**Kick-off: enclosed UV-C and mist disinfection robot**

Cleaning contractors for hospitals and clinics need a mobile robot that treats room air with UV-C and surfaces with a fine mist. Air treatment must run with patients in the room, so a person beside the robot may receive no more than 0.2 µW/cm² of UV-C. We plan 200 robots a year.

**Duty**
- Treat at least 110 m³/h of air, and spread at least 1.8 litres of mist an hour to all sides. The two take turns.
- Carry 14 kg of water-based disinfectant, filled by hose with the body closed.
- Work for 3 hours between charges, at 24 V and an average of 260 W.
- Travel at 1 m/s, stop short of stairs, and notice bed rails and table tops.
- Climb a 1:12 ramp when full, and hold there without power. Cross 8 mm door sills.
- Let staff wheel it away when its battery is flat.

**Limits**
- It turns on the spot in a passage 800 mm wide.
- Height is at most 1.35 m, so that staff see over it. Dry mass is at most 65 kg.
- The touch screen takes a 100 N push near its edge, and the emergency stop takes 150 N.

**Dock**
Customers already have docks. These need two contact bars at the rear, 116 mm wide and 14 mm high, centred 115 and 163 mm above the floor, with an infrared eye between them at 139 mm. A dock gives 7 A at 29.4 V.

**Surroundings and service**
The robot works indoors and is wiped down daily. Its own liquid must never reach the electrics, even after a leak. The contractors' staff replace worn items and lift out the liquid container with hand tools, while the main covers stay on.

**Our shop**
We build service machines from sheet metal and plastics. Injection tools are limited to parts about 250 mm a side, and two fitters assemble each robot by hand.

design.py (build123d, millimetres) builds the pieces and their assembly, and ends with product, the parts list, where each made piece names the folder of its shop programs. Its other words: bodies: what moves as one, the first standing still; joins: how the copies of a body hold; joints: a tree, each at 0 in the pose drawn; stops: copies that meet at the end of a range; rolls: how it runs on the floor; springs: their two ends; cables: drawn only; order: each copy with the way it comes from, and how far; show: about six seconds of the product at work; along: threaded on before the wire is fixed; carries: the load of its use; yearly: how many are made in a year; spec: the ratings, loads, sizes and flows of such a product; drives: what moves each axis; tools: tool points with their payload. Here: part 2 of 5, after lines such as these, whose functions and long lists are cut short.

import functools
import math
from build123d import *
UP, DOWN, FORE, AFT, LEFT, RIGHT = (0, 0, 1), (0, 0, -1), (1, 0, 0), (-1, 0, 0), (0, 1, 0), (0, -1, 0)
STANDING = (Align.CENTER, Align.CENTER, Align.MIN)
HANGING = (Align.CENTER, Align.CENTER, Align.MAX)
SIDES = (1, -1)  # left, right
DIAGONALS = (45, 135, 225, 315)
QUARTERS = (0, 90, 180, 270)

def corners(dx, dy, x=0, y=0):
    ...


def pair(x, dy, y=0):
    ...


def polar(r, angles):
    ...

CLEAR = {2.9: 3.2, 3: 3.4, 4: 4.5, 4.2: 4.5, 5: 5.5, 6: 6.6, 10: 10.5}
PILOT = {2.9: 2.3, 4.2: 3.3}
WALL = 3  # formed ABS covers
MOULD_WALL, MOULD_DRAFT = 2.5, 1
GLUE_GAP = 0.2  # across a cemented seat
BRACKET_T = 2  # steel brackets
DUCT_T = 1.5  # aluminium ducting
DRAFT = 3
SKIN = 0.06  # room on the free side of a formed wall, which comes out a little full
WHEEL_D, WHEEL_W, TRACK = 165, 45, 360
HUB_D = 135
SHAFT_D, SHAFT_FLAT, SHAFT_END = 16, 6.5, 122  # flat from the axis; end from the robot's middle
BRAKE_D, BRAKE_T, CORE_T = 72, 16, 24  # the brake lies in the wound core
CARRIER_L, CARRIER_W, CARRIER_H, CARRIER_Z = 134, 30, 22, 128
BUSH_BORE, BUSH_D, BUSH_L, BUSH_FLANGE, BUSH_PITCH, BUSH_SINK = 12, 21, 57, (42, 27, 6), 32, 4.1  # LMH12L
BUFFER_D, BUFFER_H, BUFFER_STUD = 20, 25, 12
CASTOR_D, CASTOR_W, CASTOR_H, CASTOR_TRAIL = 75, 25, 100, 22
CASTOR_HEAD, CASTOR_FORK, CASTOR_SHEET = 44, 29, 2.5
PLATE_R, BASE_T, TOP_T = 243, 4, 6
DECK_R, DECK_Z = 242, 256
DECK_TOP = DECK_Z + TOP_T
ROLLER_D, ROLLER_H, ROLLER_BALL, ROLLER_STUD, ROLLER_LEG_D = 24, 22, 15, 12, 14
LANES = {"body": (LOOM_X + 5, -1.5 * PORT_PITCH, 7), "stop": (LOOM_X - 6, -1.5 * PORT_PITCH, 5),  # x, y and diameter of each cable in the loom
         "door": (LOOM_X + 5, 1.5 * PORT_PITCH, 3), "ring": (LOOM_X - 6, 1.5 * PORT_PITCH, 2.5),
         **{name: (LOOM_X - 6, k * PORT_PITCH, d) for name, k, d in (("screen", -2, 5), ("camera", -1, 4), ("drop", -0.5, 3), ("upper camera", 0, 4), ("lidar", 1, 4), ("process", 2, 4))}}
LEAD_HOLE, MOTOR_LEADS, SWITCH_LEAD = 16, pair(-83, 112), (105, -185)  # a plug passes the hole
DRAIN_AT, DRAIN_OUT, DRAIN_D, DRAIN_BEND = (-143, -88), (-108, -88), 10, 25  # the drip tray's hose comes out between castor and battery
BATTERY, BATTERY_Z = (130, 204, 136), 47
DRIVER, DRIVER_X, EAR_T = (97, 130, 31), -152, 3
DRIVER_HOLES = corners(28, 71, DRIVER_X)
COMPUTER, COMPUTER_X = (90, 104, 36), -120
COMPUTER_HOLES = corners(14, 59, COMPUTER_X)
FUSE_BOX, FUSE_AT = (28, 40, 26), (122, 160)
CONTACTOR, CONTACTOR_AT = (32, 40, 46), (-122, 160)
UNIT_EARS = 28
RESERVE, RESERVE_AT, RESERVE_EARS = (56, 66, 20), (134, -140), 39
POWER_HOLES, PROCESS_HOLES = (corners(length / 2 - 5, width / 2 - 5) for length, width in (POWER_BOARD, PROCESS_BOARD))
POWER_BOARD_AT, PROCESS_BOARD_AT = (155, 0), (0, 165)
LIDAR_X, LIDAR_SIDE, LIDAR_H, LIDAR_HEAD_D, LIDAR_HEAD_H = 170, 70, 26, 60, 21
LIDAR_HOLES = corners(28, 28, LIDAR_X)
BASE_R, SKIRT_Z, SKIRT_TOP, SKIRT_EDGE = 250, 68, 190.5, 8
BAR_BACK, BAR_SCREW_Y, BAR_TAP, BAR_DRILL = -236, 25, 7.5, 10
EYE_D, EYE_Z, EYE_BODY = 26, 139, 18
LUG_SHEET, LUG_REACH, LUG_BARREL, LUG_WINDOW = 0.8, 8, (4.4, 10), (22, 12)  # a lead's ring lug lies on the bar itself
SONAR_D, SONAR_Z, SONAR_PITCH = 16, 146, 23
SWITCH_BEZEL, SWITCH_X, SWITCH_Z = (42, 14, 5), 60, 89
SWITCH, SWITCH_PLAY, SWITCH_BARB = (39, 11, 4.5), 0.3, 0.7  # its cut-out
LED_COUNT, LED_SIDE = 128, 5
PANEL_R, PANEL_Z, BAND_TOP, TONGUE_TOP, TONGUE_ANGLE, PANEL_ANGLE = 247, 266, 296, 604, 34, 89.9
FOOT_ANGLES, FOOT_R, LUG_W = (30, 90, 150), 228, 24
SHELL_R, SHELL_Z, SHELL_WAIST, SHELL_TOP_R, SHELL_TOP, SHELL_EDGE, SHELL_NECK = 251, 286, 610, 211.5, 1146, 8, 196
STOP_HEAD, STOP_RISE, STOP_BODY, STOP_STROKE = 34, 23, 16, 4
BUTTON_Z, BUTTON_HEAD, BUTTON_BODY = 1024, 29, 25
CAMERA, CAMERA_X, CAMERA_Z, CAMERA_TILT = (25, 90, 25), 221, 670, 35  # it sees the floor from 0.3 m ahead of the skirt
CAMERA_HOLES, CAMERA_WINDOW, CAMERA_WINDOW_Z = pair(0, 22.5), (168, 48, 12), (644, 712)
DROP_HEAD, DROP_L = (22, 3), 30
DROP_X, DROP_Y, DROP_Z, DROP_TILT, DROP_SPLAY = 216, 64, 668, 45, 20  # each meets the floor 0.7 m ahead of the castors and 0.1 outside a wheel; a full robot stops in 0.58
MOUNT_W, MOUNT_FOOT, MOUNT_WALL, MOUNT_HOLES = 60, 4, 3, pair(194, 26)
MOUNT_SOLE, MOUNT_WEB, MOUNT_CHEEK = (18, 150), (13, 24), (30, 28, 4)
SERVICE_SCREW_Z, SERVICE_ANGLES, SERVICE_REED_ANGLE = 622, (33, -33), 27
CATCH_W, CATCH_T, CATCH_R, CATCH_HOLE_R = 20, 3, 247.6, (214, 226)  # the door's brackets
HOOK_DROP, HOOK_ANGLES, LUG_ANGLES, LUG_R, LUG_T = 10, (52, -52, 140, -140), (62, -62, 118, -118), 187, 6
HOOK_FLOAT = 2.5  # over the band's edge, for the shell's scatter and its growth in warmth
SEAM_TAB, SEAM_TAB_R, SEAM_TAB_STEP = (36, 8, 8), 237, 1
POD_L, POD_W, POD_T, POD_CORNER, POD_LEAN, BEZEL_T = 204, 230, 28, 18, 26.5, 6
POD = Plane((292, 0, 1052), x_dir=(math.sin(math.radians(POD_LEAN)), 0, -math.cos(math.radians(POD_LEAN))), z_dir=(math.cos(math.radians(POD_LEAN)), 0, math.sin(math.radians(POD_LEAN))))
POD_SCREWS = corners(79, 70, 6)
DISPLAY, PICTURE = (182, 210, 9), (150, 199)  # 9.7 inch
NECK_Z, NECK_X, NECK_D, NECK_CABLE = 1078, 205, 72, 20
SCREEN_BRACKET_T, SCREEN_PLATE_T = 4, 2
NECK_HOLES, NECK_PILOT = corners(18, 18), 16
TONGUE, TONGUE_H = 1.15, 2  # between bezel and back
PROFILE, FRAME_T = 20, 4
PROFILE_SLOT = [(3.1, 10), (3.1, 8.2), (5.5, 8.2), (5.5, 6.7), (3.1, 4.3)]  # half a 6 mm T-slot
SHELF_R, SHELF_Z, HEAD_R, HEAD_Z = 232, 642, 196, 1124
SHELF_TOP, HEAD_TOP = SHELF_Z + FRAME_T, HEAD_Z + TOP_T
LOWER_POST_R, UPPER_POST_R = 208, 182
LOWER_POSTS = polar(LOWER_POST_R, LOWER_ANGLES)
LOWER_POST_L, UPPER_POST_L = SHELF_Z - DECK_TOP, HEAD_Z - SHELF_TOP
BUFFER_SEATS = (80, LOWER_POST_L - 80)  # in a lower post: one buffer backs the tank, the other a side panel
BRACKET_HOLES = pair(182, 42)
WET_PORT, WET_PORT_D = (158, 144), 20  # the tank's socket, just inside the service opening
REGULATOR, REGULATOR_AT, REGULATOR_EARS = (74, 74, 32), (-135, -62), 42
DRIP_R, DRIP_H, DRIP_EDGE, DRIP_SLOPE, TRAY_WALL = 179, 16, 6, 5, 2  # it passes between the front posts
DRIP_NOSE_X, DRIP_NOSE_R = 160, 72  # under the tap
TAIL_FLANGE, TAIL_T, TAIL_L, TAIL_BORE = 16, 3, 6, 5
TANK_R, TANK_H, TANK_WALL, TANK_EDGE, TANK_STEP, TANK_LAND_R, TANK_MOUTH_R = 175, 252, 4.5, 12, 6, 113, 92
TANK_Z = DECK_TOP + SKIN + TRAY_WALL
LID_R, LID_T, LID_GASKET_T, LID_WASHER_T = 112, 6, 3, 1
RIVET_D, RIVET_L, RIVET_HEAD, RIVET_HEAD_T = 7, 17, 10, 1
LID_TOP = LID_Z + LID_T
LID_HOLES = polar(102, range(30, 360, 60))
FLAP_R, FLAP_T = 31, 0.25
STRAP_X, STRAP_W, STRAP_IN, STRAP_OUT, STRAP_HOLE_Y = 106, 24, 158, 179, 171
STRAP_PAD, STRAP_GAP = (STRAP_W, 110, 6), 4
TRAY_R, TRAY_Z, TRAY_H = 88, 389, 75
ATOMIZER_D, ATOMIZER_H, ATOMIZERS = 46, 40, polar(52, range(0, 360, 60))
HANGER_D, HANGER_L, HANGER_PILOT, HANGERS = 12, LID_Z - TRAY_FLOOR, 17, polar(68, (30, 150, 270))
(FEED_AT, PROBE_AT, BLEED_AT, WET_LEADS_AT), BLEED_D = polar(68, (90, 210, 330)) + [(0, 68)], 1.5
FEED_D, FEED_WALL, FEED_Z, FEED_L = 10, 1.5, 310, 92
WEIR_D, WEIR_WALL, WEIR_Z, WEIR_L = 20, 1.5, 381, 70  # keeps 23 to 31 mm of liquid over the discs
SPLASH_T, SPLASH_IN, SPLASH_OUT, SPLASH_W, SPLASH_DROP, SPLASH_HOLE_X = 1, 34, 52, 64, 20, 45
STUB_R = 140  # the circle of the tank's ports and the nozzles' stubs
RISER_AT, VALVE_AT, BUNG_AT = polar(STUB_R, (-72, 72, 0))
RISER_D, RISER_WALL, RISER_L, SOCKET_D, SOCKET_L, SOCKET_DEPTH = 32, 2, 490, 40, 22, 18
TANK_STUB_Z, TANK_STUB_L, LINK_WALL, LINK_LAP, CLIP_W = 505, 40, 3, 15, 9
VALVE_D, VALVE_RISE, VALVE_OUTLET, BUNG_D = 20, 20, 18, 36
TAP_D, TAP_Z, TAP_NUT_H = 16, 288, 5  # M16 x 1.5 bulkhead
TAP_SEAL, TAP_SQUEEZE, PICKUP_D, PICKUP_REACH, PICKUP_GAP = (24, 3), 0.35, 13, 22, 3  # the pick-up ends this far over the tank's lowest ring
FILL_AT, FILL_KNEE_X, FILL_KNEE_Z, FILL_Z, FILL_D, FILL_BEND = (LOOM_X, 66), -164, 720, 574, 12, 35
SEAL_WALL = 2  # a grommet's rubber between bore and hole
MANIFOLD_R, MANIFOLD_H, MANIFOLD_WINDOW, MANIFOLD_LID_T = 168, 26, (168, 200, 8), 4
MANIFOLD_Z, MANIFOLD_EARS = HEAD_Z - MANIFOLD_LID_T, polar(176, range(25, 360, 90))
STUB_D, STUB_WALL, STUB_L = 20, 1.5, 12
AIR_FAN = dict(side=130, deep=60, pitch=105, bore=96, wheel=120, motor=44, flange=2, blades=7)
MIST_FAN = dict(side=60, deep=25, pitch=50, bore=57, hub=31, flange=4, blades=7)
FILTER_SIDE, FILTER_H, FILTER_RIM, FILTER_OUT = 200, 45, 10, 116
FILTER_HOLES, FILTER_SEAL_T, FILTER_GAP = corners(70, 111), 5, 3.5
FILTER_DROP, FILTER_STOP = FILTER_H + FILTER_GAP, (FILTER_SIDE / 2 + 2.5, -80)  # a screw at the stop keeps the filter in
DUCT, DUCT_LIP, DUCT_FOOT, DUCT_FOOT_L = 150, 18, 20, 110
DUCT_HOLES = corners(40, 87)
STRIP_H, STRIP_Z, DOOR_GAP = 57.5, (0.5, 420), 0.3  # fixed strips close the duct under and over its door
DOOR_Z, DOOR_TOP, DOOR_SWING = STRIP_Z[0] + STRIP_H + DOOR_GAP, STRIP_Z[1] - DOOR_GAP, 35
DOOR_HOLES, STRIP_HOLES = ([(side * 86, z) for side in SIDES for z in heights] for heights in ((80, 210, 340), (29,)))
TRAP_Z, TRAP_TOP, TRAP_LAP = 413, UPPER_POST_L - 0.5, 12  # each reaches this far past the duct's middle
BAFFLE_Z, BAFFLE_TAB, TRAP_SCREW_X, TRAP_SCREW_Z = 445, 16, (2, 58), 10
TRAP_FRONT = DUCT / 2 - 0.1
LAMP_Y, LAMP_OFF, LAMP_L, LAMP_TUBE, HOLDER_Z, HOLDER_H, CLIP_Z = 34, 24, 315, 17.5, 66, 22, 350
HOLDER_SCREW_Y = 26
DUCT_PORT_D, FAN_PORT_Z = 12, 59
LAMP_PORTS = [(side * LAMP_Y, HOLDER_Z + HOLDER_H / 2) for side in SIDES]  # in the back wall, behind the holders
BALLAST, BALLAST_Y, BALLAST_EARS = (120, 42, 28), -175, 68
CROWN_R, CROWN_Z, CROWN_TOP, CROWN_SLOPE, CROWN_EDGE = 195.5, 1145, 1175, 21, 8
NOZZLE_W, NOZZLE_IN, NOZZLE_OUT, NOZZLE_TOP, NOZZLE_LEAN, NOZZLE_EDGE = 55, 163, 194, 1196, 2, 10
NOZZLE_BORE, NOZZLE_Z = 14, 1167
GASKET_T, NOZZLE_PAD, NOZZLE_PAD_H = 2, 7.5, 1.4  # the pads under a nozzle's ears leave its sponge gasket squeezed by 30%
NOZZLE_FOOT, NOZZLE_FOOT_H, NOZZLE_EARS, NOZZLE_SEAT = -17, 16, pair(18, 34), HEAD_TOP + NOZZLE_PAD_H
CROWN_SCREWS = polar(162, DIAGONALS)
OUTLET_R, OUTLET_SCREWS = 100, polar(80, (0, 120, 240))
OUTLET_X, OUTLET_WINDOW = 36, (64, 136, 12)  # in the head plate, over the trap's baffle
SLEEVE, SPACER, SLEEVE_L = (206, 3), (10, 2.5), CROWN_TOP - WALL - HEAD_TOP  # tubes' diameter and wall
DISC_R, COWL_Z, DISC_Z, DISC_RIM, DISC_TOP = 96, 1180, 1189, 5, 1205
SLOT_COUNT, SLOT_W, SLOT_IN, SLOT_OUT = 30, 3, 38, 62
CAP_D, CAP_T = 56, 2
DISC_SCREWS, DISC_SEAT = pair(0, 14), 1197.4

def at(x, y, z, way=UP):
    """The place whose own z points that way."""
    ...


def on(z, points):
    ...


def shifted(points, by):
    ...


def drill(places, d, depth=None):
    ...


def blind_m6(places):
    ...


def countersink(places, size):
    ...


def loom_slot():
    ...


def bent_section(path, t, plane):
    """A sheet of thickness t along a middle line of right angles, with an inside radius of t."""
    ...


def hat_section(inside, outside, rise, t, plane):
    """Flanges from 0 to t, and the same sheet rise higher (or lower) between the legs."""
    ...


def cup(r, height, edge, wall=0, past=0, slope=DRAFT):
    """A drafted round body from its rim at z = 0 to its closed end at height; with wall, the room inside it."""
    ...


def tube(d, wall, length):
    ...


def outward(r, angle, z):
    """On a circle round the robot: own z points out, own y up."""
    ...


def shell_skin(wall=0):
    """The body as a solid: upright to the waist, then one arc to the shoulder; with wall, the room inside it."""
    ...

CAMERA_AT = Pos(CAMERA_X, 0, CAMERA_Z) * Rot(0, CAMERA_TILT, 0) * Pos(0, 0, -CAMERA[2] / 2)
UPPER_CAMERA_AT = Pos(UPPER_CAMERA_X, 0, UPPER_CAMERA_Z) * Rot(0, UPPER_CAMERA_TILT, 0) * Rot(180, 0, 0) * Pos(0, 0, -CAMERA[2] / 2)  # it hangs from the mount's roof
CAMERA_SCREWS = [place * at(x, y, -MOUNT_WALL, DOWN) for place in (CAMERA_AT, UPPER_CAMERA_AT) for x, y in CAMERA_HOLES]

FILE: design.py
DROP_BASES = [Pos(DROP_X, side * DROP_Y, 0) * Rot(0, 0, side * DROP_SPLAY) for side in SIDES]
DROP_SEAT = Pos(0, 0, DROP_Z) * Rot(0, 90 + DROP_TILT, 0)
DROP_PLACES = [base * DROP_SEAT for base in DROP_BASES]


def side_view(place, *points):
    """Points (x, z) of a place, as seen from the side."""
    return [tuple((place * Pos(x, 0, z)).position)[::2] for x, z in points]


def make_camera_mount():  # on the shelf, as it stands: a wedge for the floor camera, a roof for the upper one, and a cheek for each drop sensor
    reach, (long, wide, t) = CAMERA[0] / 2, MOUNT_CHEEK
    rear, front = side_view(CAMERA_AT, (-reach, 0), (reach, 0))
    roof = side_view(UPPER_CAMERA_AT, (-reach - 2, 0), (reach, 0), (reach, -MOUNT_WALL), (-reach - 2, -MOUNT_WALL))
    cheek = side_view(DROP_SEAT, (long / 2, 0), (-long / 2, 0), (-long / 2, -t), (long / 2, -t))
    heel, foot = MOUNT_HOLES[0][0] - 7, SHELF_TOP + MOUNT_FOOT
    with BuildPart() as mount:
        with Locations((heel, 0, SHELF_TOP)):
            Box(*MOUNT_SOLE, MOUNT_FOOT, align=(Align.MIN, Align.CENTER, Align.MIN))
        with BuildSketch(Plane.XZ):
            Polygon((rear[0], SHELF_TOP), (front[0], SHELF_TOP), front, rear, align=None)
            Polygon(*roof, align=None)
        extrude(amount=MOUNT_W / 2, both=True)
        with BuildSketch(Plane.XZ):
            Polygon((heel, foot), (heel + MOUNT_WEB[0], foot), (heel + MOUNT_WEB[0], roof[0][1] - MOUNT_WALL), roof[0], roof[3], (heel + MOUNT_WEB[0] / 2, roof[0][1]), align=None)
        extrude(amount=MOUNT_WEB[1] / 2, both=True)
        with BuildSketch(*[Plane(base * Plane.XZ.location) for base in DROP_BASES]):
            Polygon((cheek[0][0], SHELF_TOP), *cheek, (cheek[3][0] - 2 * t, SHELF_TOP), align=None)
        extrude(amount=wide / 2, both=True)
        drill(DROP_PLACES, EYE_BODY + 0.4, t)
        drill(on(foot, MOUNT_HOLES), CLEAR[4])
        drill(CAMERA_SCREWS, CLEAR[3], MOUNT_WALL)
        with Locations(*CAMERA_SCREWS[:2]):
            Cylinder(3.5, CAMERA[2], align=STANDING, mode=Mode.SUBTRACT)
    return mount.part


def make_shell_hook():  # bonded in the shell, it drops over the dark band; origin on the robot's axis
    back, inner = SHELL_R - WALL, PANEL_R - WALL - 0.3
    with BuildPart() as hook:
        with BuildSketch(Plane.XZ.rotated((0, 0, -3))):
            Polygon((back, HOOK_FLOAT), (back, 24), (back - 3, 24), (inner - 3, 10), (inner - 3, -8), (inner - 1.5, -8), (inner, -4), (inner, HOOK_FLOAT), align=None)
        revolve(axis=Axis.Z, revolution_arc=6)
    return hook.part


def make_seam_tab():  # bonded in one half of the shell, it backs the edge of the other; y = 0 is the shell's inside
    length, deep, t = SEAM_TAB
    with BuildPart() as tab:
        with BuildSketch():
            with Locations((0, -SEAM_TAB_R)):
                Circle(SEAM_TAB_R)
            Rectangle(length, 2 * deep, mode=Mode.INTERSECT)
            with Locations((1, -SEAM_TAB_STEP - 0.5)):
                Rectangle(length, deep, align=(Align.MAX, Align.MIN), mode=Mode.SUBTRACT)
        extrude(amount=t)
    return tab.part


def make_shell_lug():  # bonded in the shell, it is screwed on the head plate; origin on its screw
    wall_at = HEAD_R + 8 - LUG_R
    with BuildPart() as lug:
        with BuildSketch(Plane.XZ) as section:
            Polygon((-8, 0), (wall_at, 0), (wall_at + 4, -22), (wall_at + 16, -22), (wall_at + 16, LUG_T), (-8, LUG_T), align=None)
            fillet(section.vertices().sort_by_distance((wall_at, 0))[0], 3)
        extrude(amount=LUG_W / 2, both=True)
        add(shell_skin(WALL).moved(Pos(-LUG_R, 0, -HEAD_TOP) * Rot(0, 0, 180)), mode=Mode.INTERSECT)
        Hole(CLEAR[4] / 2)
    return lug.part


def crown_body(wall=0, past=0):
    return cup(CROWN_R, CROWN_TOP - CROWN_Z, CROWN_EDGE, wall, past, CROWN_SLOPE)


NOTCH = (NOZZLE_IN - 1.2, NOZZLE_W + 0.4, 3.2)  # from the middle, width, corner


def make_crown():
    with BuildPart() as crown:
        add(crown_body())
        add(crown_body(WALL, 1), mode=Mode.SUBTRACT)
        with BuildSketch():
            Circle(OUTLET_R)
            with PolarLocations(NOTCH[0], 4):
                RectangleRounded(CROWN_R, *NOTCH[1:], align=(Align.MIN, Align.CENTER))
        extrude(amount=CROWN_R, mode=Mode.SUBTRACT)
        countersink(on(CROWN_TOP - CROWN_Z, CROWN_SCREWS), 4)
    return crown.part


def boss(points, z, d, height, draft=MOULD_DRAFT, mode=Mode.ADD):
    """Drafted bosses, or cored holes, from z up or down."""
    for x, y in points:
        with BuildSketch(Plane((x, y, z), z_dir=UP if height > 0 else DOWN)) as root:
            Circle(d / 2)
        extrude(root.sketch, abs(height), taper=draft, mode=mode)


def nozzle_body(wall=0):
    """The block on the crown, and the low tunnel that leads to it under the crown; with wall, the room inside."""
    lean = math.tan(math.radians(MOULD_DRAFT))
    rear, back, front = NOZZLE_FOOT + wall, NOZZLE_IN - STUB_R + wall, NOZZLE_OUT - STUB_R - wall
    roof, top, half_w = NOZZLE_FOOT_H - wall, NOZZLE_TOP - NOZZLE_SEAT - wall, NOZZLE_W / 2 - wall
    outline = [(front - NOZZLE_LEAN, top, NOZZLE_EDGE - wall), (back, top, 4 - wall), (back - (top - roof) * lean, roof, 2 + wall), (rear + roof * lean, roof, 5 - wall)]
    with BuildPart() as body:
        with BuildSketch(Plane.XZ) as section:
            Polygon((rear, 0), (front, 0), *[p[:2] for p in outline], align=None)
            for x, z, r in outline:
                fillet(section.vertices().sort_by_distance((x, z))[0], r)
        extrude(amount=NOZZLE_W, both=True)
        with BuildSketch(Plane.YZ):
            Trapezoid(2 * half_w, top + 1, 90 - MOULD_DRAFT, align=(Align.CENTER, Align.MIN))
        extrude(amount=NOZZLE_OUT, both=True, mode=Mode.INTERSECT)
        fillet([e for e in body.edges() if abs(e.center().Y) > 1 and e.center().Z > 1], 3.5 - wall)
    return body.part


def nozzle_foot():
    with BuildSketch() as foot:
        with Locations((NOZZLE_FOOT - 2, 0)):
            RectangleRounded(NOZZLE_OUT - STUB_R - NOZZLE_FOOT + 2, NOZZLE_W, 3.5, align=(Align.MIN, Align.CENTER))
        with Locations((NOZZLE_EARS[0][0], 0)):
            SlotCenterToCenter(2 * NOZZLE_EARS[0][1], 12, rotation=90)
    return foot.sketch


NOZZLE_MOUTH = at(NOZZLE_OUT - STUB_R, 0, NOZZLE_Z - NOZZLE_SEAT, FORE)


def make_nozzle():  # origin over its stub, on the gasket
    with BuildPart() as nozzle:
        add(nozzle_body())
        with BuildSketch():  # ears and a lip for the gate
            add(nozzle_foot())
            with Locations((NOZZLE_IN - STUB_R + 8, 0)):
                Rectangle(NOZZLE_W, NOZZLE_W + 1, align=(Align.MIN, Align.CENTER), mode=Mode.SUBTRACT)
        extrude(amount=MOULD_WALL)
        add(nozzle_body(MOULD_WALL), mode=Mode.SUBTRACT)
        boss(NOZZLE_EARS, 0, NOZZLE_PAD, -NOZZLE_PAD_H)
        drill(NOZZLE_EARS, CLEAR[4])
        drill([NOZZLE_MOUTH], NOZZLE_BORE, 3 * MOULD_WALL)
    return nozzle.part


def make_nozzle_gasket():  # closed-cell silicone sponge; it lines the tunnel's floor and seals round the stub
    with BuildPart() as gasket:
        extrude(nozzle_foot(), GASKET_T)
        Hole(STUB_D / 2 - 0.5)
        drill(NOZZLE_EARS, NOZZLE_PAD + 0.5)
    return gasket.part


def make_outlet_sleeve():  # leads the air through the crown
    return tube(*SLEEVE, SLEEVE_L)


def make_crown_spacer():
    return tube(*SPACER, SLEEVE_L)


def cowl_body(wall=0):
    return cup(DISC_R, COWL_Z - DISC_Z, 3.5, wall, 0, MOULD_DRAFT)


def make_cowl():  # the grey ring under the disc; origin at its rim
    floor, foot = COWL_Z - DISC_Z, HEAD_TOP + SLEEVE_L
    with BuildPart() as cowl:
        add(cowl_body())
        add(cowl_body(MOULD_WALL), mode=Mode.SUBTRACT)
        with BuildSketch():  # ways up to the disc's slots
            for a in QUARTERS:
                SlotArc(CenterArc((0, 0), SLOT_OUT - 6, a - 28, 56), 18)
        extrude(amount=floor, mode=Mode.SUBTRACT)
        boss(OUTLET_SCREWS, floor, 8.5, foot - COWL_Z)
        boss(DISC_SCREWS, floor + MOULD_WALL, 6.5, DISC_SEAT - COWL_Z - MOULD_WALL)
        boss(OUTLET_SCREWS, foot - DISC_Z, CLEAR[4] + 0.3, COWL_Z + MOULD_WALL - foot, mode=Mode.SUBTRACT)
        boss(DISC_SCREWS, DISC_SEAT - DISC_Z, PILOT[2.9] + 0.1, COWL_Z + MOULD_WALL - DISC_SEAT, 0.6, Mode.SUBTRACT)
    return cowl.part


def disc_body(wall=0):
    """A low dome with a well for its screws; with wall, the room under it."""
    top, r, land = DISC_TOP - DISC_Z - wall, DISC_R - wall, CAP_D / 2 + 3
    well = DISC_SEAT - DISC_Z + MOULD_WALL - wall
    middle = [(land - 3, well)] if wall else [(land - 5, well), (land - 5, top - CAP_T), (CAP_D / 2 + 0.2, top - CAP_T), (CAP_D / 2 + 0.2, top)]
    with BuildPart() as body:
        with BuildSketch(Plane.XZ) as section:
            with BuildLine():
                Polyline((r, DISC_RIM - 0.7 * wall), (r, 0), (0, 0), (0, well), *middle, (land, top))
                ThreePointArc((land, top), (SLOT_OUT, top - 3.5), (r, DISC_RIM - 0.7 * wall))
            make_face()
            fillet(section.vertices().sort_by_distance((r, DISC_RIM))[0], 4 - wall)
        revolve(axis=Axis.Z)
    return body.part


def make_disc():
    with BuildPart() as disc:
        add(disc_body())
        add(disc_body(MOULD_WALL), mode=Mode.SUBTRACT)
        with BuildSketch():
            with PolarLocations((SLOT_IN + SLOT_OUT) / 2, SLOT_COUNT):
                SlotOverall(SLOT_OUT - SLOT_IN, SLOT_W)
        extrude(amount=DISC_TOP - DISC_Z, mode=Mode.SUBTRACT)
        drill(DISC_SCREWS, CLEAR[2.9])
    return disc.part


def make_disc_cap():  # hides the disc's screws; a suction cup lifts it off its magnet
    with BuildPart() as cap:
        Cylinder(CAP_D / 2, CAP_T, align=STANDING)
    return cap.part


# ---------------------------------------------------------------- screen pod; z = 0 is the front face

NECK_AT = Location(Plane((NECK_X + SKIN, 0, NECK_Z), x_dir=DOWN, z_dir=FORE))
NECK_L = POD.origin.X - (POD_T + (NECK_Z - POD.origin.Z) * POD.z_dir.Z) / POD.z_dir.X - NECK_X - SKIN  # along its axis
NECK_END = Pos(0, 0, NECK_L) * Rot(0, -POD_LEAN, 0)
NECK_ON_POD, NECK_END_HOLES = tuple(POD.to_local_coords((NECK_AT * NECK_END).position))[:2], polar(24, QUARTERS)
NECK_PILOTS = [at(x, y, 0, DOWN) for x, y in NECK_HOLES] + [NECK_END * Pos(p) for p in NECK_END_HOLES]
POD_SEAT = 12.5  # the screws' heads lie this deep in the back


def pod_outline(inset):
    with BuildSketch(Plane.XY.offset(-BEZEL_T)) as outline:
        RectangleRounded(POD_L - 2 * inset, POD_W - 2 * inset, POD_CORNER - inset)
    return outline.sketch


def pod_half(depth, edge, wall=0):
    """From the seam to the front (depth > 0) or to the back; with wall, the room inside it."""
    with BuildPart() as body:
        extrude(pod_outline(wall), depth - math.copysign(wall, depth), taper=MOULD_DRAFT)
        fillet(body.edges().group_by(Axis.Z)[0 if depth < 0 else -1], edge - wall)
    return body.part


def pod_room():
    with BuildPart() as room:
        add(pod_half(BEZEL_T - POD_T, 7, MOULD_WALL))
        extrude(pod_outline(TONGUE), -TONGUE_H - 0.2)
    return room.part


def make_pod_back():
    floor = MOULD_WALL - POD_T
    with BuildPart() as back:
        add(pod_half(BEZEL_T - POD_T, 7))
        add(pod_room(), mode=Mode.SUBTRACT)
        boss(POD_SCREWS, floor, 10.5, -floor - MOULD_WALL - DISPLAY[2] - SCREEN_PLATE_T)  # plate and display are screwed on these
        boss(POD_SCREWS, -POD_T, 6.8, POD_SEAT, mode=Mode.SUBTRACT)
        drill(POD_SCREWS, CLEAR[3])
        drill(shifted(NECK_END_HOLES, NECK_ON_POD), CLEAR[4.2])
        drill([NECK_ON_POD], NECK_CABLE)
    return back.part


def make_screen_plate():  # leads a push on the display into the neck; origin under the display
    (x, y), rise = POD_SCREWS[0], 2 * MOULD_WALL + DISPLAY[2] + SCREEN_PLATE_T - POD_T
    middle = (x + POD_SCREWS[-1][0]) / 2
    with BuildPart() as plate:
        extrude(hat_section(NECK_D / 2 + 4, y + 8, rise, SCREEN_PLATE_T, Plane.YZ.offset(middle)), x - middle + 8, both=True)
        drill(POD_SCREWS, CLEAR[3])
        drill(shifted(NECK_END_HOLES, NECK_ON_POD), CLEAR[4.2])
        drill([NECK_ON_POD], NECK_CABLE)
    return plate.part


def make_pod_bezel():
    with BuildPart() as bezel:
        add(pod_half(BEZEL_T, 4))
        extrude(pod_outline(MOULD_WALL - TONGUE), -TONGUE_H)
        extrude(pod_outline(MOULD_WALL), -TONGUE_H, mode=Mode.SUBTRACT)
        add(pod_half(BEZEL_T, 4, MOULD_WALL), mode=Mode.SUBTRACT)
        with BuildSketch():
            RectangleRounded(*PICTURE, 3)
        extrude(amount=-BEZEL_T, mode=Mode.SUBTRACT)
    return bezel.part


def make_pod_neck():
    with BuildPart() as neck:
        Cylinder(NECK_D / 2, 2 * NECK_L, align=STANDING)
        split(bisect_by=Plane(NECK_END), keep=Keep.BOTTOM)
        Hole(NECK_CABLE / 2)
        drill(NECK_PILOTS, PILOT[4.2], NECK_PILOT)
    return neck.part


def make_screen_bracket():
    x, z = NECK_X - WALL - SCREEN_BRACKET_T / 2, HEAD_TOP + SCREEN_BRACKET_T / 2
    with BuildPart() as bracket:
        extrude(bent_section([(x, NECK_Z - 28), (x, z), (BRACKET_HOLES[0][0] - 8, z)], SCREEN_BRACKET_T, Plane.XZ), BRACKET_HOLES[0][1] + 8, both=True)
        with BuildSketch(Plane.YZ):  # two ears pass the front nozzle
            with Locations((0, HEAD_TOP)):
                RectangleRounded(NOZZLE_W + 6, 30, 4)
            with Locations((0, NECK_Z)):
                Circle(LEAD_HOLE / 2)
                with Locations(*NECK_HOLES):
                    Circle(CLEAR[4.2] / 2)
        extrude(amount=NECK_X, mode=Mode.SUBTRACT)
        drill(on(HEAD_TOP, BRACKET_HOLES), CLEAR[4])
    return bracket.part


# ---------------------------------------------------------------- upper frame

POST_SECTION = [Vector(p).rotate(Axis.Z, a) for a in QUARTERS
                for p in [(PROFILE / 2, PROFILE / 2 - 1), (PROFILE / 2 - 1, PROFILE / 2), *PROFILE_SLOT, *[(-x, y) for x, y in PROFILE_SLOT[::-1]]]]


def frame_post(length, seats=()):
    with BuildPart() as post:
        with BuildSketch():
            Polygon(*POST_SECTION, align=None)
        extrude(amount=length)
        blind_m6([at(0, 0, length), at(0, 0, 0, DOWN)])
        for z in seats:
            drill([at(0, 0, z, FORE)], 6)
    return post.part


def make_lower_post():
    return frame_post(LOWER_POST_L, BUFFER_SEATS)


def make_upper_post():
    return frame_post(UPPER_POST_L)


def fan_holes(fan):
    return corners(fan["pitch"] / 2, fan["pitch"] / 2)


BALLAST_HOLES = [(side * BALLAST_EARS, BALLAST_Y) for side in SIDES]
REGULATOR_HOLES = shifted(pair(0, REGULATOR_EARS), REGULATOR_AT)
CATCH_HOLES = [p for r in CATCH_HOLE_R for p in polar(r, SERVICE_ANGLES)]
SHELF_TAPS = {4: DUCT_HOLES + FILTER_HOLES + fan_holes(AIR_FAN) + BALLAST_HOLES + REGULATOR_HOLES + MOUNT_HOLES + CATCH_HOLES + [FILTER_STOP],
              3: shifted(PROCESS_HOLES, PROCESS_BOARD_AT)}
NOZZLE_SCREWS = [tuple(Vector(p).rotate(Axis.Z, a))[:2] for a in QUARTERS for p in shifted(NOZZLE_EARS, (STUB_R, 0))]
HEAD_TAPS = {4: DUCT_HOLES + OUTLET_SCREWS + CROWN_SCREWS + BRACKET_HOLES + polar(LUG_R, LUG_ANGLES) + NOZZLE_SCREWS + MANIFOLD_EARS}


def make_shelf():
    with BuildPart() as shelf:
        with BuildSketch():
            Circle(SHELF_R)
            loom_slot()
            SlotCenterPoint((-SHELF_R, FILL_AT[1]), FILL_AT, FILL_D + 4, mode=Mode.SUBTRACT)  # the fill hose slides in here with the rear shell
        extrude(amount=FRAME_T)
        Hole(AIR_FAN["bore"] / 2)
        drill(LOWER_POSTS + polar(UPPER_POST_R, DIAGONALS), CLEAR[6])
        drill([RISER_AT], RISER_D + 2)
        drill([WET_PORT], WET_PORT_D + 0.5)
        for size, points in SHELF_TAPS.items():
            drill(points, size)
    return shelf.part


def make_head_plate():
    with BuildPart() as plate:
        with BuildSketch():
            Circle(HEAD_R)
            with Locations((OUTLET_X, 0)):
                RectangleRounded(*OUTLET_WINDOW, mode=Mode.SUBTRACT)
        extrude(amount=TOP_T)
        drill(polar(UPPER_POST_R, DIAGONALS), CLEAR[6])
        drill(polar(STUB_R, QUARTERS), STUB_D + 1)
        drill(HEAD_TAPS[4], 4)
    return plate.part


# ---------------------------------------------------------------- mist module

def drip_tray_body(wall=0, past=0):
    """Round under the tank, with a nose under the tap; with wall, the room inside it."""
    lean, flank = math.tan(math.radians(DRIP_SLOPE)), math.degrees(math.acos((DRIP_R - DRIP_NOSE_R) / DRIP_NOSE_X))
    inset = wall * math.hypot(1, lean) - past * lean
    back = polar(DRIP_R - inset, (flank, 180, -flank))
    nose = shifted(polar(DRIP_NOSE_R - inset, (-flank, 0, flank)), (DRIP_NOSE_X, 0))
    with BuildPart() as body:
        with BuildSketch(Plane.XY.offset(past)):
            with BuildLine():
                ThreePointArc(*back)
                Line(back[-1], nose[0])
                ThreePointArc(*nose)
                Line(nose[-1], back[0])
            make_face()
        extrude(amount=DRIP_H - wall + past, dir=DOWN, taper=DRIP_SLOPE)
        fillet(body.faces().sort_by(Axis.Z)[0].edges(), DRIP_EDGE - wall)
    return body.part


def make_drip_tray():  # it lies loose under the tank, with its tail in the deck's funnel; origin at its rim
    with BuildPart() as tray:
        add(drip_tray_body())
        add(drip_tray_body(TRAY_WALL, 1), mode=Mode.SUBTRACT)
        drill([DRAIN_AT], TAIL_BORE + 1)
    return tray.part


def tank_body(wall=0):
    end = TANK_R - TANK_H / 2 * math.tan(math.radians(1))
    side = [(70, TANK_STEP), (82, 0), (end, 0), (TANK_R, TANK_H / 2), (end, TANK_H), (TANK_LAND_R + 7, TANK_H), (TANK_LAND_R + 1, TANK_H + TANK_STEP)]
    with BuildPart() as body:
        with BuildSketch(Plane.XZ) as section:
            Polygon(*side, *[(-r, z) for r, z in side[::-1]], align=None)
            fillet(section.vertices().filter_by(lambda v: abs(abs(v.X) - end) < 0.1), TANK_EDGE)
            fillet(section.vertices().filter_by(lambda v: abs(v.X) < TANK_LAND_R + 8), 7)
            if wall:
                offset(amount=-wall)
            split(bisect_by=Plane.YZ)
        revolve(axis=Axis.Z)
    return body.part


TANK_PORTS = [(RISER_AT, RISER_D + 2 * SEAL_WALL), (VALVE_AT, VALVE_D + 0.5), (BUNG_AT, BUNG_D)]
TAP_AT = outward(TANK_R - (TANK_Z + TANK_H / 2 - TAP_Z) * math.tan(math.radians(1)), 0, TAP_Z) * Rot(1, 0, 0)  # square to the drafted wall
TAP_HOLE, TAP_SEAT = TAP_D + 0.5, TAP_SQUEEZE - TANK_WALL - TAP_SEAL[1]


def make_tank():  # 14 litres stand 20 mm under the overflow's lip
    top = TANK_H + TANK_STEP
    with BuildPart() as tank:
        add(tank_body())
        add(tank_body(TANK_WALL), mode=Mode.SUBTRACT)
        drill([(0, 0, top)], 2 * TANK_MOUTH_R, 20)
        drill(on(top, LID_HOLES), RIVET_D, 10)
        for spot, d in TANK_PORTS:
            drill(on(top, [spot]), d, 14)
        drill([Pos(0, 0, -TANK_Z) * TAP_AT * Pos(0, 0, 1)], TAP_HOLE, 2 * TANK_WALL)
    return tank.part


def make_lid_gasket():  # closed-cell silicone sponge
    with BuildPart() as gasket:
        Cylinder(LID_R - 1, LID_GASKET_T, align=STANDING)
        Hole(TANK_MOUTH_R + 1)
        drill(LID_HOLES, RIVET_HEAD + 0.5)
    return gasket.part


SPLASH_HOLES = [(side * SPLASH_HOLE_X, 0) for side in SIDES]
GLAND_D = 20


def make_tank_lid():
    with BuildPart() as lid:
        Cylinder(LID_R, LID_T, align=STANDING)
        Hole(MIST_FAN["bore"] / 2)
        drill(HANGERS + SPLASH_HOLES + fan_holes(MIST_FAN), CLEAR[4])
        drill(LID_HOLES, CLEAR[5])
        drill([WET_LEADS_AT], GLAND_D)
    return lid.part


FLAP_HOLES = [(x, y) for x, y in fan_holes(MIST_FAN) if y < 0]


def make_check_flap():  # a reed under the fan's hole: the fan blows it open, and at rest it keeps the vapour in the tank
    with BuildPart() as flap:
        with BuildSketch():
            Circle(FLAP_R)
            RectangleRounded(2 * FLAP_R, FLAP_R, 4, align=(Align.CENTER, Align.MAX))
        extrude(amount=FLAP_T)
        drill(FLAP_HOLES, CLEAR[4])
    return flap.part


def make_tank_strap():
    with BuildPart() as strap:
        extrude(hat_section(STRAP_IN, STRAP_OUT, LID_TOP + STRAP_GAP - DECK_TOP, BRACKET_T, Plane.YZ), STRAP_W / 2, both=True)
        drill(pair(0, STRAP_HOLE_Y), CLEAR[5])
    return strap.part


def make_strap_pad():  # takes up the scatter of the tank's height
    with BuildPart() as pad:
        with BuildSketch():
            RectangleRounded(*STRAP_PAD[:2], 3)
        extrude(amount=STRAP_PAD[2])
    return pad.part


def make_splash_baffle():  # keeps the fountains off the mist fan
    with BuildPart() as baffle:
        extrude(hat_section(SPLASH_IN, SPLASH_OUT, -SPLASH_DROP, SPLASH_T, Plane.XZ), SPLASH_W / 2, both=True)
        drill(SPLASH_HOLES, CLEAR[4])
    return baffle.part


def mist_tray_body(wall=0, past=0):
    return cup(TRAY_R, -TRAY_H, 6, wall, past)


PROBE_D = 10
TRAY_HOLES = [(ATOMIZERS + HANGERS, CLEAR[4]), ([FEED_AT], FEED_D + GLUE_GAP), ([PROBE_AT], PROBE_D + GLUE_GAP), ([(0, 0)], WEIR_D + GLUE_GAP), ([BLEED_AT], BLEED_D)]

def make_mist_tray():  # origin at its rim; the bleed hole empties it at rest
    with BuildPart() as tray:
        add(mist_tray_body())
        add(mist_tray_body(TRAY_WALL, 1), mode=Mode.SUBTRACT)
        for points, d in TRAY_HOLES:
            drill(points, d)
    return tray.part


def make_tray_hanger():
    with BuildPart() as hanger:
        Cylinder(HANGER_D / 2, HANGER_L, align=STANDING)
        chamfer(hanger.edges().filter_by(GeomType.CIRCLE), 0.5)
        drill([at(0, 0, HANGER_L), at(0, 0, 0, DOWN)], PILOT[4.2], HANGER_PILOT)
    return hanger.part


def make_feed_pipe():
    return tube(FEED_D, FEED_WALL, FEED_L)


def make_overflow_pipe():
    return tube(WEIR_D, WEIR_WALL, WEIR_L)


def make_riser():
    return tube(RISER_D, RISER_WALL, RISER_L)


def make_tank_stub():
    return tube(RISER_D, RISER_WALL, TANK_STUB_L)


def manifold_body(wall=0, past=0):
    """A trough round the lamp duct, open at z = 0; with wall, the room inside it."""
    grow = wall - past * math.tan(math.radians(DRAFT)) + 1
    with BuildPart() as body:
        add(cup(MANIFOLD_R - 1, -MANIFOLD_H, 5, wall, past))
        with BuildSketch(Plane.XY.offset(past)) as window:
            RectangleRounded(MANIFOLD_WINDOW[0] + 2 * grow, MANIFOLD_WINDOW[1] + 2 * grow, MANIFOLD_WINDOW[2] + grow)
        extrude(window.sketch, -MANIFOLD_H - past - 1, taper=-DRAFT, mode=Mode.SUBTRACT)
        fillet(body.faces().sort_by(Axis.Z)[0].inner_wires()[0].edges(), 5 - wall)
    return body.part


def make_manifold():  # shares the riser's mist among the four nozzles
    with BuildPart() as manifold:
        add(manifold_body())
        add(manifold_body(TRAY_WALL, 1), mode=Mode.SUBTRACT)
        drill([RISER_AT], RISER_D + GLUE_GAP)
    return manifold.part


def make_manifold_lid():
    with BuildPart() as lid:
        with BuildSketch():
            Circle(MANIFOLD_R)
            for end in MANIFOLD_EARS[:2]:
                SlotCenterPoint((0, 0), end, 16)
            RectangleRounded(*MANIFOLD_WINDOW, mode=Mode.SUBTRACT)
        extrude(amount=MANIFOLD_LID_T)
        drill(polar(STUB_R, QUARTERS), STUB_D + GLUE_GAP)
        drill(MANIFOLD_EARS, CLEAR[4])
    return lid.part


def make_nozzle_stub():
    return tube(STUB_D, STUB_WALL, STUB_L)


# ---------------------------------------------------------------- air module

def make_filter_seal():
    with BuildPart() as seal:
        with BuildSketch():
            RectangleRounded(FILTER_SIDE, FILTER_SIDE, 3)
            RectangleRounded(FILTER_SIDE - 2 * FILTER_RIM, FILTER_SIDE - 2 * FILTER_RIM, 3, mode=Mode.SUBTRACT)
        extrude(amount=FILTER_SEAL_T)
    return seal.part


def make_filter_holder():  # the filter slides in from the front, up to a lip
    x, z = -FILTER_SIDE / 2 - 2 - DUCT_T / 2, DUCT_T / 2 - FILTER_DROP
    with BuildPart() as holder:
        extrude(hat_section(FILTER_SIDE / 2 + 2, FILTER_OUT, -FILTER_DROP, DUCT_T, Plane.YZ), FILTER_SIDE / 2, both=True)
        extrude(bent_section([(x + FILTER_RIM, z), (x, z), (x, z + 14)], DUCT_T, Plane.XZ), FILTER_SIDE / 4, both=True)
        with BuildSketch():
            RectangleRounded(FILTER_SIDE - 2 * FILTER_RIM, FILTER_SIDE - 2 * FILTER_RIM, 8)
        extrude(amount=-2 * FILTER_H, mode=Mode.SUBTRACT)
        drill(FILTER_HOLES, CLEAR[4])
    return holder.part


TRAP_SCREWS = [(x, side, BAFFLE_Z + TRAP_SCREW_Z) for side in SIDES for x in TRAP_SCREW_X]
STRIP_SCREWS = [spot for z in STRIP_Z for spot in shifted(STRIP_HOLES, (0, z))]
HOLDER_SCREWS = [(side * LAMP_Y + way * HOLDER_SCREW_Y, HOLDER_Z + HOLDER_H / 2) for side in SIDES for way in SIDES]
CLIP_SCREWS = [(side * LAMP_Y, CLIP_Z) for side in SIDES]


def make_lamp_duct():  # open to the front
    t, wall, relief = DUCT_T, DUCT / 2 - DUCT_T / 2, 8
    side_path = [(wall, DUCT / 2 + DUCT_LIP), (wall, wall), (-wall, wall)]
    with BuildPart() as duct:
        extrude(bent_section(side_path + [(x, -y) for x, y in side_path[::-1]], t, Plane.XY), UPPER_POST_L)
        with Locations((0, 0, 0), (0, 0, UPPER_POST_L)):
            Box(DUCT_FOOT_L + 4, 2 * DUCT, 2 * relief, mode=Mode.SUBTRACT)
        for side in SIDES:  # feet on the shelf and under the head plate
            for z, root in ((t / 2, relief), (UPPER_POST_L - t / 2, UPPER_POST_L - relief)):
                extrude(bent_section([(side * wall, root), (side * wall, z), (side * (DUCT / 2 + DUCT_FOOT), z)], t, Plane.YZ), DUCT_FOOT_L / 2, both=True)
        drill(DUCT_HOLES, CLEAR[4])
        drill([at(DUCT / 2, y, z, FORE) for y, z in DOOR_HOLES + STRIP_SCREWS], PILOT[2.9], t)
        drill([at(x, side * DUCT / 2, z, (0, side, 0)) for x, side, z in TRAP_SCREWS], CLEAR[2.9], t)
        drill([at(-DUCT / 2, y, z, AFT) for y, z in HOLDER_SCREWS + CLIP_SCREWS], PILOT[2.9], t)
        drill([at(-DUCT / 2, y, z, AFT) for y, z in [*LAMP_PORTS, (0, FAN_PORT_Z)]], DUCT_PORT_D, t)
    return duct.part


def duct_front(low, high, holes):
    with BuildPart() as sheet:
        with BuildSketch():
            with Locations((0, (low + high) / 2)):
                RectangleRounded(DUCT + 2 * DUCT_LIP, high - low, 2)
        extrude(amount=DUCT_T)
        drill(holes, CLEAR[2.9])
    return sheet.part


def make_lamp_door():
    return duct_front(DOOR_Z, DOOR_TOP, DOOR_HOLES)


def make_duct_strip():  # black, as the lamps shine on the upper one past the trap
    return duct_front(0, STRIP_H, STRIP_HOLES)


def make_light_trap():  # a floor over the lamps, with walls that line the duct's back and sides up to the head plate; origin under its floor
    t, high = DUCT_T, TRAP_TOP - TRAP_Z
    wall, back, relief = DUCT / 2 - 1.5 * t, 3 * t - DUCT / 2, 3 * t
    with BuildPart() as trap:
        extrude(bent_section([(-wall, high), (-wall, t / 2), (wall, t / 2), (wall, high)], t, Plane.YZ.offset(back)), TRAP_LAP - back)
        extrude(bent_section([(TRAP_LAP, t / 2), (-wall, t / 2), (-wall, high)], t, Plane.XZ), wall - 1.5 * t - 0.5, both=True)
        with Locations(*[(back, side * wall, relief) for side in SIDES]):
            Box(TRAP_FRONT - back, t, high - relief, align=(Align.MIN, Align.CENTER, Align.MIN))
        drill([at(x, side * DUCT / 2, z - TRAP_Z, (0, side, 0)) for x, side, z in TRAP_SCREWS], CLEAR[2.9], 2 * t)
    return trap.part


def make_trap_baffle():  # over the trap's opening, closed to its walls and the duct's upper strip; origin under its floor
    t = DUCT_T
    wall, front = DUCT / 2 - 2.5 * t, TRAP_FRONT - t / 2
    with BuildPart() as baffle:
        extrude(bent_section([(-wall, BAFFLE_TAB), (-wall, t / 2), (wall, t / 2), (wall, BAFFLE_TAB)], t, Plane.YZ.offset(-TRAP_LAP)), front - 1.5 * t + TRAP_LAP)
        extrude(bent_section([(0, t / 2), (front, t / 2), (front, BAFFLE_TAB)], t, Plane.XZ), wall - 1.5 * t - 0.5, both=True)
        drill([at(x, 0, TRAP_SCREW_Z, LEFT) for x in TRAP_SCREW_X], PILOT[2.9])
    return baffle.part


# ---------------------------------------------------------------- bought units

def make_motor_stator():  # 6.5 inch hub motor; z along the axle, out from the middle of the wheel
    reach = TRACK / 2 - SHAFT_END
    with BuildPart() as stator:
        with Locations((0, 0, -reach)):
            Cylinder(SHAFT_D / 2, reach + 16, align=STANDING)
        with Locations((0, -SHAFT_FLAT, -reach)):
            Box(SHAFT_D, SHAFT_D, CARRIER_W + 4, align=(Align.CENTER, Align.MAX, Align.MIN), mode=Mode.SUBTRACT)
        Cylinder(HUB_D / 2 - 9, CORE_T)  # wound core, with the encoder
        with PolarLocations(HUB_D / 2 - 9, 27):
            Box(30, 3, CORE_T, mode=Mode.SUBTRACT)
        add(make_motor_brake(), mode=Mode.SUBTRACT)
    return stator.part


def make_motor_brake():  # springs press its lining on the rotor's cover until its coil is fed
    with BuildPart() as brake:
        with BuildSketch(Plane.XY.offset(CORE_T / 2)):
            Circle(BRAKE_D / 2)
            Circle(SHAFT_D / 2, mode=Mode.SUBTRACT)
        extrude(amount=-BRAKE_T)
    return brake.part


def make_motor_rotor():
    with BuildPart() as rotor:
        Cylinder(HUB_D / 2, WHEEL_W - 3)
        fillet(rotor.edges().filter_by(GeomType.CIRCLE), 2)
        Cylinder(HUB_D / 2 - 8.5, CORE_T + 0.4, mode=Mode.SUBTRACT)
        with Locations((0, 0, 16.2)):  # its two sealed bearings run on the shaft
            Cylinder(SHAFT_D / 2 + 0.03, WHEEL_W, align=HANGING, mode=Mode.SUBTRACT)
        with Locations(at(0, 0, 1.5 - WHEEL_W / 2, DOWN)):
            with PolarLocations(HUB_D / 2 - 8, 6):  # the cover's screws
                Hole(3.5, 1.5)
    return rotor.part


def make_tyre():
    with BuildPart() as tyre:
        Cylinder(WHEEL_D / 2, WHEEL_W)
        fillet(tyre.edges().filter_by(GeomType.CIRCLE), 9)
        Hole(HUB_D / 2)
        with Locations((0, 0, -7), (0, 0, 7)):
            Torus(WHEEL_D / 2, 1.5, mode=Mode.SUBTRACT)
    return tyre.part


def make_bush():  # origin on its flange
    across, flats, t = BUSH_FLANGE
    with BuildPart() as bush:
        Cylinder(BUSH_D / 2, BUSH_L - t, align=STANDING)
        chamfer(bush.edges().sort_by(Axis.Z)[-1], 0.5)
        with BuildSketch():
            Circle(across / 2)
            Rectangle(across, flats, mode=Mode.INTERSECT)
        extrude(amount=-t)
        Hole(BUSH_BORE / 2)
        with Locations(*[at(way * BUSH_PITCH / 2, 0, -t, DOWN) for way in SIDES]):
            CounterBoreHole(CLEAR[4] / 2, 3.75, BUSH_SINK, t)
    return bush.part


def make_buffer():
    with BuildPart() as buffer:
        Cylinder(BUFFER_D / 2, BUFFER_H, align=STANDING)
        fillet(buffer.edges().sort_by(Axis.Z)[-1], 3)
        Cylinder(3, BUFFER_STUD, align=HANGING)
    return buffer.part


def make_ball_roller():  # z = 0 on its leg
    with BuildPart() as roller:
        Cylinder(ROLLER_D / 2, ROLLER_H - ROLLER_BALL / 3, align=STANDING)
        with Locations((0, 0, ROLLER_H - ROLLER_BALL / 2)):
            Sphere(ROLLER_BALL / 2)
        Cylinder(3, ROLLER_STUD, align=HANGING)
    return roller.part


CASTOR_AXLE = (CASTOR_TRAIL, 0, CASTOR_D / 2 - CASTOR_H)


def make_castor_head():
    with BuildPart() as head:
        Cylinder(CASTOR_HEAD / 2, 5, align=HANGING)
        Cylinder(6, 8, align=HANGING)  # king pin
        with Locations((0, 0, -5.4 - CASTOR_SHEET)):
            Cylinder(8.5, 2, align=HANGING)
        Cylinder(5, 25, align=STANDING)
        chamfer(head.edges().sort_by(Axis.Z)[-1], 1)
    return head.part


def make_castor_fork():
    top, wide = -5.2, CASTOR_FORK + 2 * CASTOR_SHEET
    with BuildPart() as fork:
        with BuildSketch(Plane.XY.offset(top)):
            Circle(CASTOR_HEAD / 2)
            Rectangle(30, wide)
        extrude(amount=-CASTOR_SHEET)
        Hole(6.1)
        with BuildSketch(*[Plane.XZ.offset(side * (wide - CASTOR_SHEET) / 2) for side in SIDES]):
            with Locations((0, top - CASTOR_SHEET / 2)):
                Rectangle(30, CASTOR_SHEET)
            with Locations(CASTOR_AXLE[::2]):
                Circle(10)
            make_hull()
        extrude(amount=CASTOR_SHEET / 2, both=True)
        with Locations(at(*CASTOR_AXLE, LEFT)):
            Cylinder(4, wide + 4)
    return fork.part


def make_castor_wheel():
    with BuildPart() as wheel:
        with Locations(at(*CASTOR_AXLE, LEFT)):
            Cylinder(CASTOR_D / 2, CASTOR_W)
            fillet(wheel.edges().filter_by(GeomType.CIRCLE), 6)
            Cylinder(10, CASTOR_FORK - 0.4)
            Hole(4.1)
    return wheel.part


def eared_case(size, ears, holes, ear_t=EAR_T, d=CLEAR[4]):
    """A unit's case on a mounting flange."""
    with BuildPart() as case:
        Box(*size, align=STANDING)
        fillet(case.edges().filter_by(Axis.Z), 3)
        Box(*ears, ear_t, align=STANDING)
        drill(holes, d)
    return case.part


def sockets(ports, size):
    """Sockets that stand out of a case, keyed by one filled corner."""
    with Locations(*ports.values()):
        Box(size, size, 3, align=STANDING)
        with Locations((0, 0, 1)):
            Box(size - 2, size - 2, 2, align=STANDING, mode=Mode.SUBTRACT)
        with Locations((size / 2 - 1.2, size / 2 - 1.2, 0)):
            Box(1.2, 1.2, 3, align=STANDING)


def case_port(size, way, a, b):
    """On a case's side or top; a and b are the other two coordinates."""
    x, y, z = way
    return at(*((x * size[0] / 2, a, b) if x else (a, y * size[1] / 2, b) if y else (a, b, size[2])), way)


BATTERY_PORTS = {"out": case_port(BATTERY, FORE, 91, 73)}
FUSE_PORTS = {"in": case_port(FUSE_BOX, RIGHT, 0, 16), "board": case_port(FUSE_BOX, UP, 0, -10), "drives": case_port(FUSE_BOX, UP, 0, 10)}
CONTACTOR_PORTS = {"in": case_port(CONTACTOR, UP, 0, 10), "out": case_port(CONTACTOR, UP, 0, -10), "coil": case_port(CONTACTOR, RIGHT, 0, 38)}
DRIVER_PORTS = {"supply": case_port(DRIVER, LEFT, -14, 19), "bus": case_port(DRIVER, RIGHT, -14, 19), "brakes": case_port(DRIVER, FORE, 0, 19),
                "left": case_port(DRIVER, FORE, 45, 19), "right": case_port(DRIVER, FORE, -45, 19)}
COMPUTER_PORTS = {"supply": case_port(COMPUTER, LEFT, 30, 20), "sonar": case_port(COMPUTER, RIGHT, 30, 20), "drives": case_port(COMPUTER, RIGHT, -35, 20),
                  **{name: case_port(COMPUTER, AFT, LANES[name][1], 24) for name in ("screen", "camera", "upper camera", "lidar", "process")},
                  "drop": case_port(COMPUTER, AFT, LANES["drop"][1], 11), "dock": case_port(COMPUTER, AFT, -LANES["drop"][1], 11)}
BALLAST_PORTS = {"in": case_port(BALLAST, AFT, 0, 16), "left": case_port(BALLAST, UP, -45, 0), "right": case_port(BALLAST, UP, -25, 0)}
RESERVE_PORTS = {"out": case_port(RESERVE, UP, 0, 20)}
REGULATOR_PORTS = {"loop": case_port(REGULATOR, UP, 15, 0)}


def make_battery():
    with BuildPart() as battery:
        Box(*BATTERY, align=STANDING)
        fillet(battery.edges(), 4)
        sockets(BATTERY_PORTS, 12)
    return battery.part


def make_motor_driver():
    with BuildPart() as driver:
        add(eared_case(DRIVER, (DRIVER[0] - 20, DRIVER[1] + 22), shifted(DRIVER_HOLES, (-DRIVER_X, 0))))
        with Locations((0, 0, DRIVER[2])):  # cooling ribs
            with GridLocations(8, 0, 10, 1):
                Box(4, DRIVER[1], 8, mode=Mode.SUBTRACT)
        sockets(DRIVER_PORTS, 12)
    return driver.part


def make_computer():
    with BuildPart() as computer:
        add(eared_case(COMPUTER, (42, COMPUTER[1] + 24), shifted(COMPUTER_HOLES, (-COMPUTER_X, 0)), BRACKET_T))
        with Locations((0, 0, COMPUTER[2])):
            with GridLocations(8, 0, 9, 1):
                Box(4, COMPUTER[1], 10, mode=Mode.SUBTRACT)
        sockets(COMPUTER_PORTS, 8)
    return computer.part


def switchgear(size, ports):
    with BuildPart() as unit:
        add(eared_case(size, (16, 2 * UNIT_EARS + 10), pair(0, UNIT_EARS)))
        sockets(ports, 12)
    return unit.part


def make_fuse_holder():
    return switchgear(FUSE_BOX, FUSE_PORTS)


def make_contactor():
    return switchgear(CONTACTOR, CONTACTOR_PORTS)


def make_reserve_battery():  # lifts the brakes when the pack is flat
    with BuildPart() as reserve:
        add(eared_case(RESERVE, (16, 2 * RESERVE_EARS + 10), pair(0, RESERVE_EARS)))
        sockets(RESERVE_PORTS, 8)
    return reserve.part


def make_ballast():
    with BuildPart() as ballast:
        add(eared_case(BALLAST, (2 * BALLAST_EARS + 10, 24), [(side * BALLAST_EARS, 0) for side in SIDES], 2))
        sockets(BALLAST_PORTS, 8)
    return ballast.part


def make_regulator():
    with BuildPart() as regulator:
        add(eared_case(REGULATOR, (16, 2 * REGULATOR_EARS + 10), pair(0, REGULATOR_EARS), 2))
        with Locations((-REGULATOR[0] / 4, 0, REGULATOR[2])):  # cooling ribs
            with GridLocations(7, 0, 4, 1):
                Box(3.5, REGULATOR[1], 16, mode=Mode.SUBTRACT)
        sockets(REGULATOR_PORTS, 12)
    return regulator.part


def make_ring_lug():  # origin on the bar; its barrel stands up beside the screw
    with BuildPart() as lug:
        with BuildSketch():
            Circle(4.5)
            with Locations((0, LUG_REACH / 2)):
                SlotCenterToCenter(LUG_REACH, LUG_BARREL[0] + 1, rotation=90)
            Circle(2.15, mode=Mode.SUBTRACT)
        extrude(amount=LUG_SHEET)
        with Locations((0, LUG_REACH)):
            Cylinder(LUG_BARREL[0] / 2, LUG_BARREL[1], align=STANDING)
        drill([(0, LUG_REACH, LUG_BARREL[1])], 3, 2)
    return lug.part


def make_drop_sensor():  # z = 0 on its cheek of the camera mount
    with BuildPart() as sensor:
        add(panel_fitting(*DROP_HEAD, EYE_BODY, DROP_L))
        drill(on(DROP_HEAD[1], pair(0, 4)), 6, 1)  # sender and receiver
    return sensor.part


def make_lidar_base():  # hangs from z = 0
    with BuildPart() as base:
        Box(LIDAR_SIDE, LIDAR_SIDE, LIDAR_H, align=HANGING)
        fillet(base.edges().filter_by(Axis.Z), 8)
        drill(shifted(LIDAR_HOLES, (-LIDAR_X, 0)), 3, 8)
        drill([at(0, 0, -LIDAR_H, DOWN)], 20.1, 8.2)
        with Locations((0, 0, 6 - LIDAR_H)):  # its bearing
            Cylinder(13.05, 4.4, mode=Mode.SUBTRACT)
    return base.part


def make_lidar_head():
    with BuildPart() as head:
        with Locations((0, 0, -LIDAR_H - 0.5)):
            Cylinder(LIDAR_HEAD_D / 2, LIDAR_HEAD_H, align=HANGING)
            fillet(head.edges().sort_by(Axis.Z)[0], 3)
            Cylinder(10, 8, align=STANDING)
        with Locations((0, 0, 6 - LIDAR_H)):
            Cylinder(13, 4)
        drill([at(LIDAR_HEAD_D / 2, y, -LIDAR_H - 10, FORE) for y in (-8, 8)], 10, 4)  # sender and receiver
    return head.part


def make_sonar():  # two transducers on one potted case; z = 0 at the skirt's outside
    with BuildPart() as sonar:
        with Locations(*pair(0, SONAR_PITCH / 2)):
            Cylinder((SONAR_D - GLUE_GAP) / 2, WALL + 1, align=HANGING)
        with Locations((0, 0, -WALL - 0.25)):
            Box(SONAR_D + 4, SONAR_PITCH + SONAR_D + 4, 12, align=HANGING)
    return sonar.part


def make_main_switch():  # z = 0 at the skirt's outside
    flank = (SWITCH[1] - SWITCH_PLAY) / 2
    with BuildPart() as switch:
        with BuildSketch():
            RectangleRounded(*SWITCH_BEZEL)
        extrude(amount=1)
        with BuildSketch():
            RectangleRounded(SWITCH[0] - SWITCH_PLAY, 2 * flank, SWITCH[2])
        extrude(amount=-18)
        with BuildSketch(Plane.YZ):  # two catches spring out behind the skirt
            Polygon((flank, -8), (flank + SWITCH_BARB, -WALL - 0.1), (-flank - SWITCH_BARB, -WALL - 0.1), (-flank, -8), align=None)
        extrude(amount=5, both=True)
        with BuildSketch(Plane.XY.offset(1)):  # the rocker lies sunk in its frame
            RectangleRounded(SWITCH[0] - 3, SWITCH[1] - 3, 3)
            with Locations((-6, 0)):
                Rectangle(20, SWITCH[1] - 5, mode=Mode.SUBTRACT)
        extrude(amount=-3, mode=Mode.SUBTRACT)
    return switch.part


def make_dock_eye():  # z = 0 on the dock carrier
    with BuildPart() as eye:
        Cylinder(EYE_D / 2, BASE_R + BAR_BACK, align=STANDING)
        fillet(eye.edges().sort_by(Axis.Z)[-1], 1.5)
        Cylinder(EYE_BODY / 2, 10, align=HANGING)
    return eye.part


def make_led_strip():
    with BuildPart() as strip:
        Cylinder(DECK_R + 1, TOP_T - 0.4)
        with PolarLocations(DECK_R + 1, LED_COUNT):
            Box(3.6, LED_SIDE, LED_SIDE)
        Hole(DECK_R)
    return strip.part


def make_camera():
    with BuildPart() as camera:
        Box(*CAMERA, align=STANDING)
        fillet(camera.edges().filter_by(Axis.X), 8)
        drill([at(CAMERA[0] / 2, y, CAMERA[2] / 2, FORE) for y in (-30, -10, 10, 30)], 10, 1)
        drill([at(x, y, 0, DOWN) for x, y in CAMERA_HOLES], 3, 6)
    return camera.part


def make_display():
    with BuildPart() as display:
        Box(*DISPLAY, align=HANGING)
        drill([at(x, y, -DISPLAY[2], DOWN) for x, y in POD_SCREWS], 3, 6)
    return display.part


def panel_fitting(head, rise, body, depth):
    """A head on z = 0 and a threaded barrel behind it."""
    with BuildPart() as fitting:
        Cylinder(head / 2, rise, align=STANDING)
        chamfer(fitting.edges().sort_by(Axis.Z)[-1], min(rise / 2, 1))
        Cylinder(body / 2, depth, align=HANGING)
    return fitting.part


def hexagon(flats, height, bore):
    with BuildPart() as nut:
        with BuildSketch():
            RegularPolygon(flats / 2, 6, major_radius=False)
            Circle(bore / 2, mode=Mode.SUBTRACT)
        extrude(amount=height)
    return nut.part


def make_stop_body():
    with BuildPart() as body:
        add(panel_fitting(STOP_BODY + 6, 6, STOP_BODY, 16))
        with Locations((0, 0, -16)):  # two opening contacts
            Box(11, 11, 14, align=HANGING)
        drill([(0, 0, 6)], 8.1, 6)
        Cylinder(5.55, 3 + STOP_STROKE, align=HANGING, mode=Mode.SUBTRACT)
    return body.part


def make_stop_head():
    with BuildPart() as head:
        with Locations((0, 0, STOP_RISE)):
            Cylinder(STOP_HEAD / 2, STOP_RISE - 6 - STOP_STROKE, align=HANGING)
        fillet(head.edges().sort_by(Axis.Z)[-1], 4)
        Cylinder(4, STOP_RISE - 1, align=STANDING)
        Cylinder(5.5, 3, align=HANGING)
    return head.part


def push_button():
    with BuildPart() as button:
        add(panel_fitting(BUTTON_HEAD, 1.5, BUTTON_BODY - 0.2, 26))
        with BuildSketch(Plane.XY.offset(1.5)):  # the gap round its cap
            Circle(BUTTON_HEAD / 2 - 3)
            Circle(BUTTON_HEAD / 2 - 4, mode=Mode.SUBTRACT)
        extrude(amount=-1, mode=Mode.SUBTRACT)
    return button.part
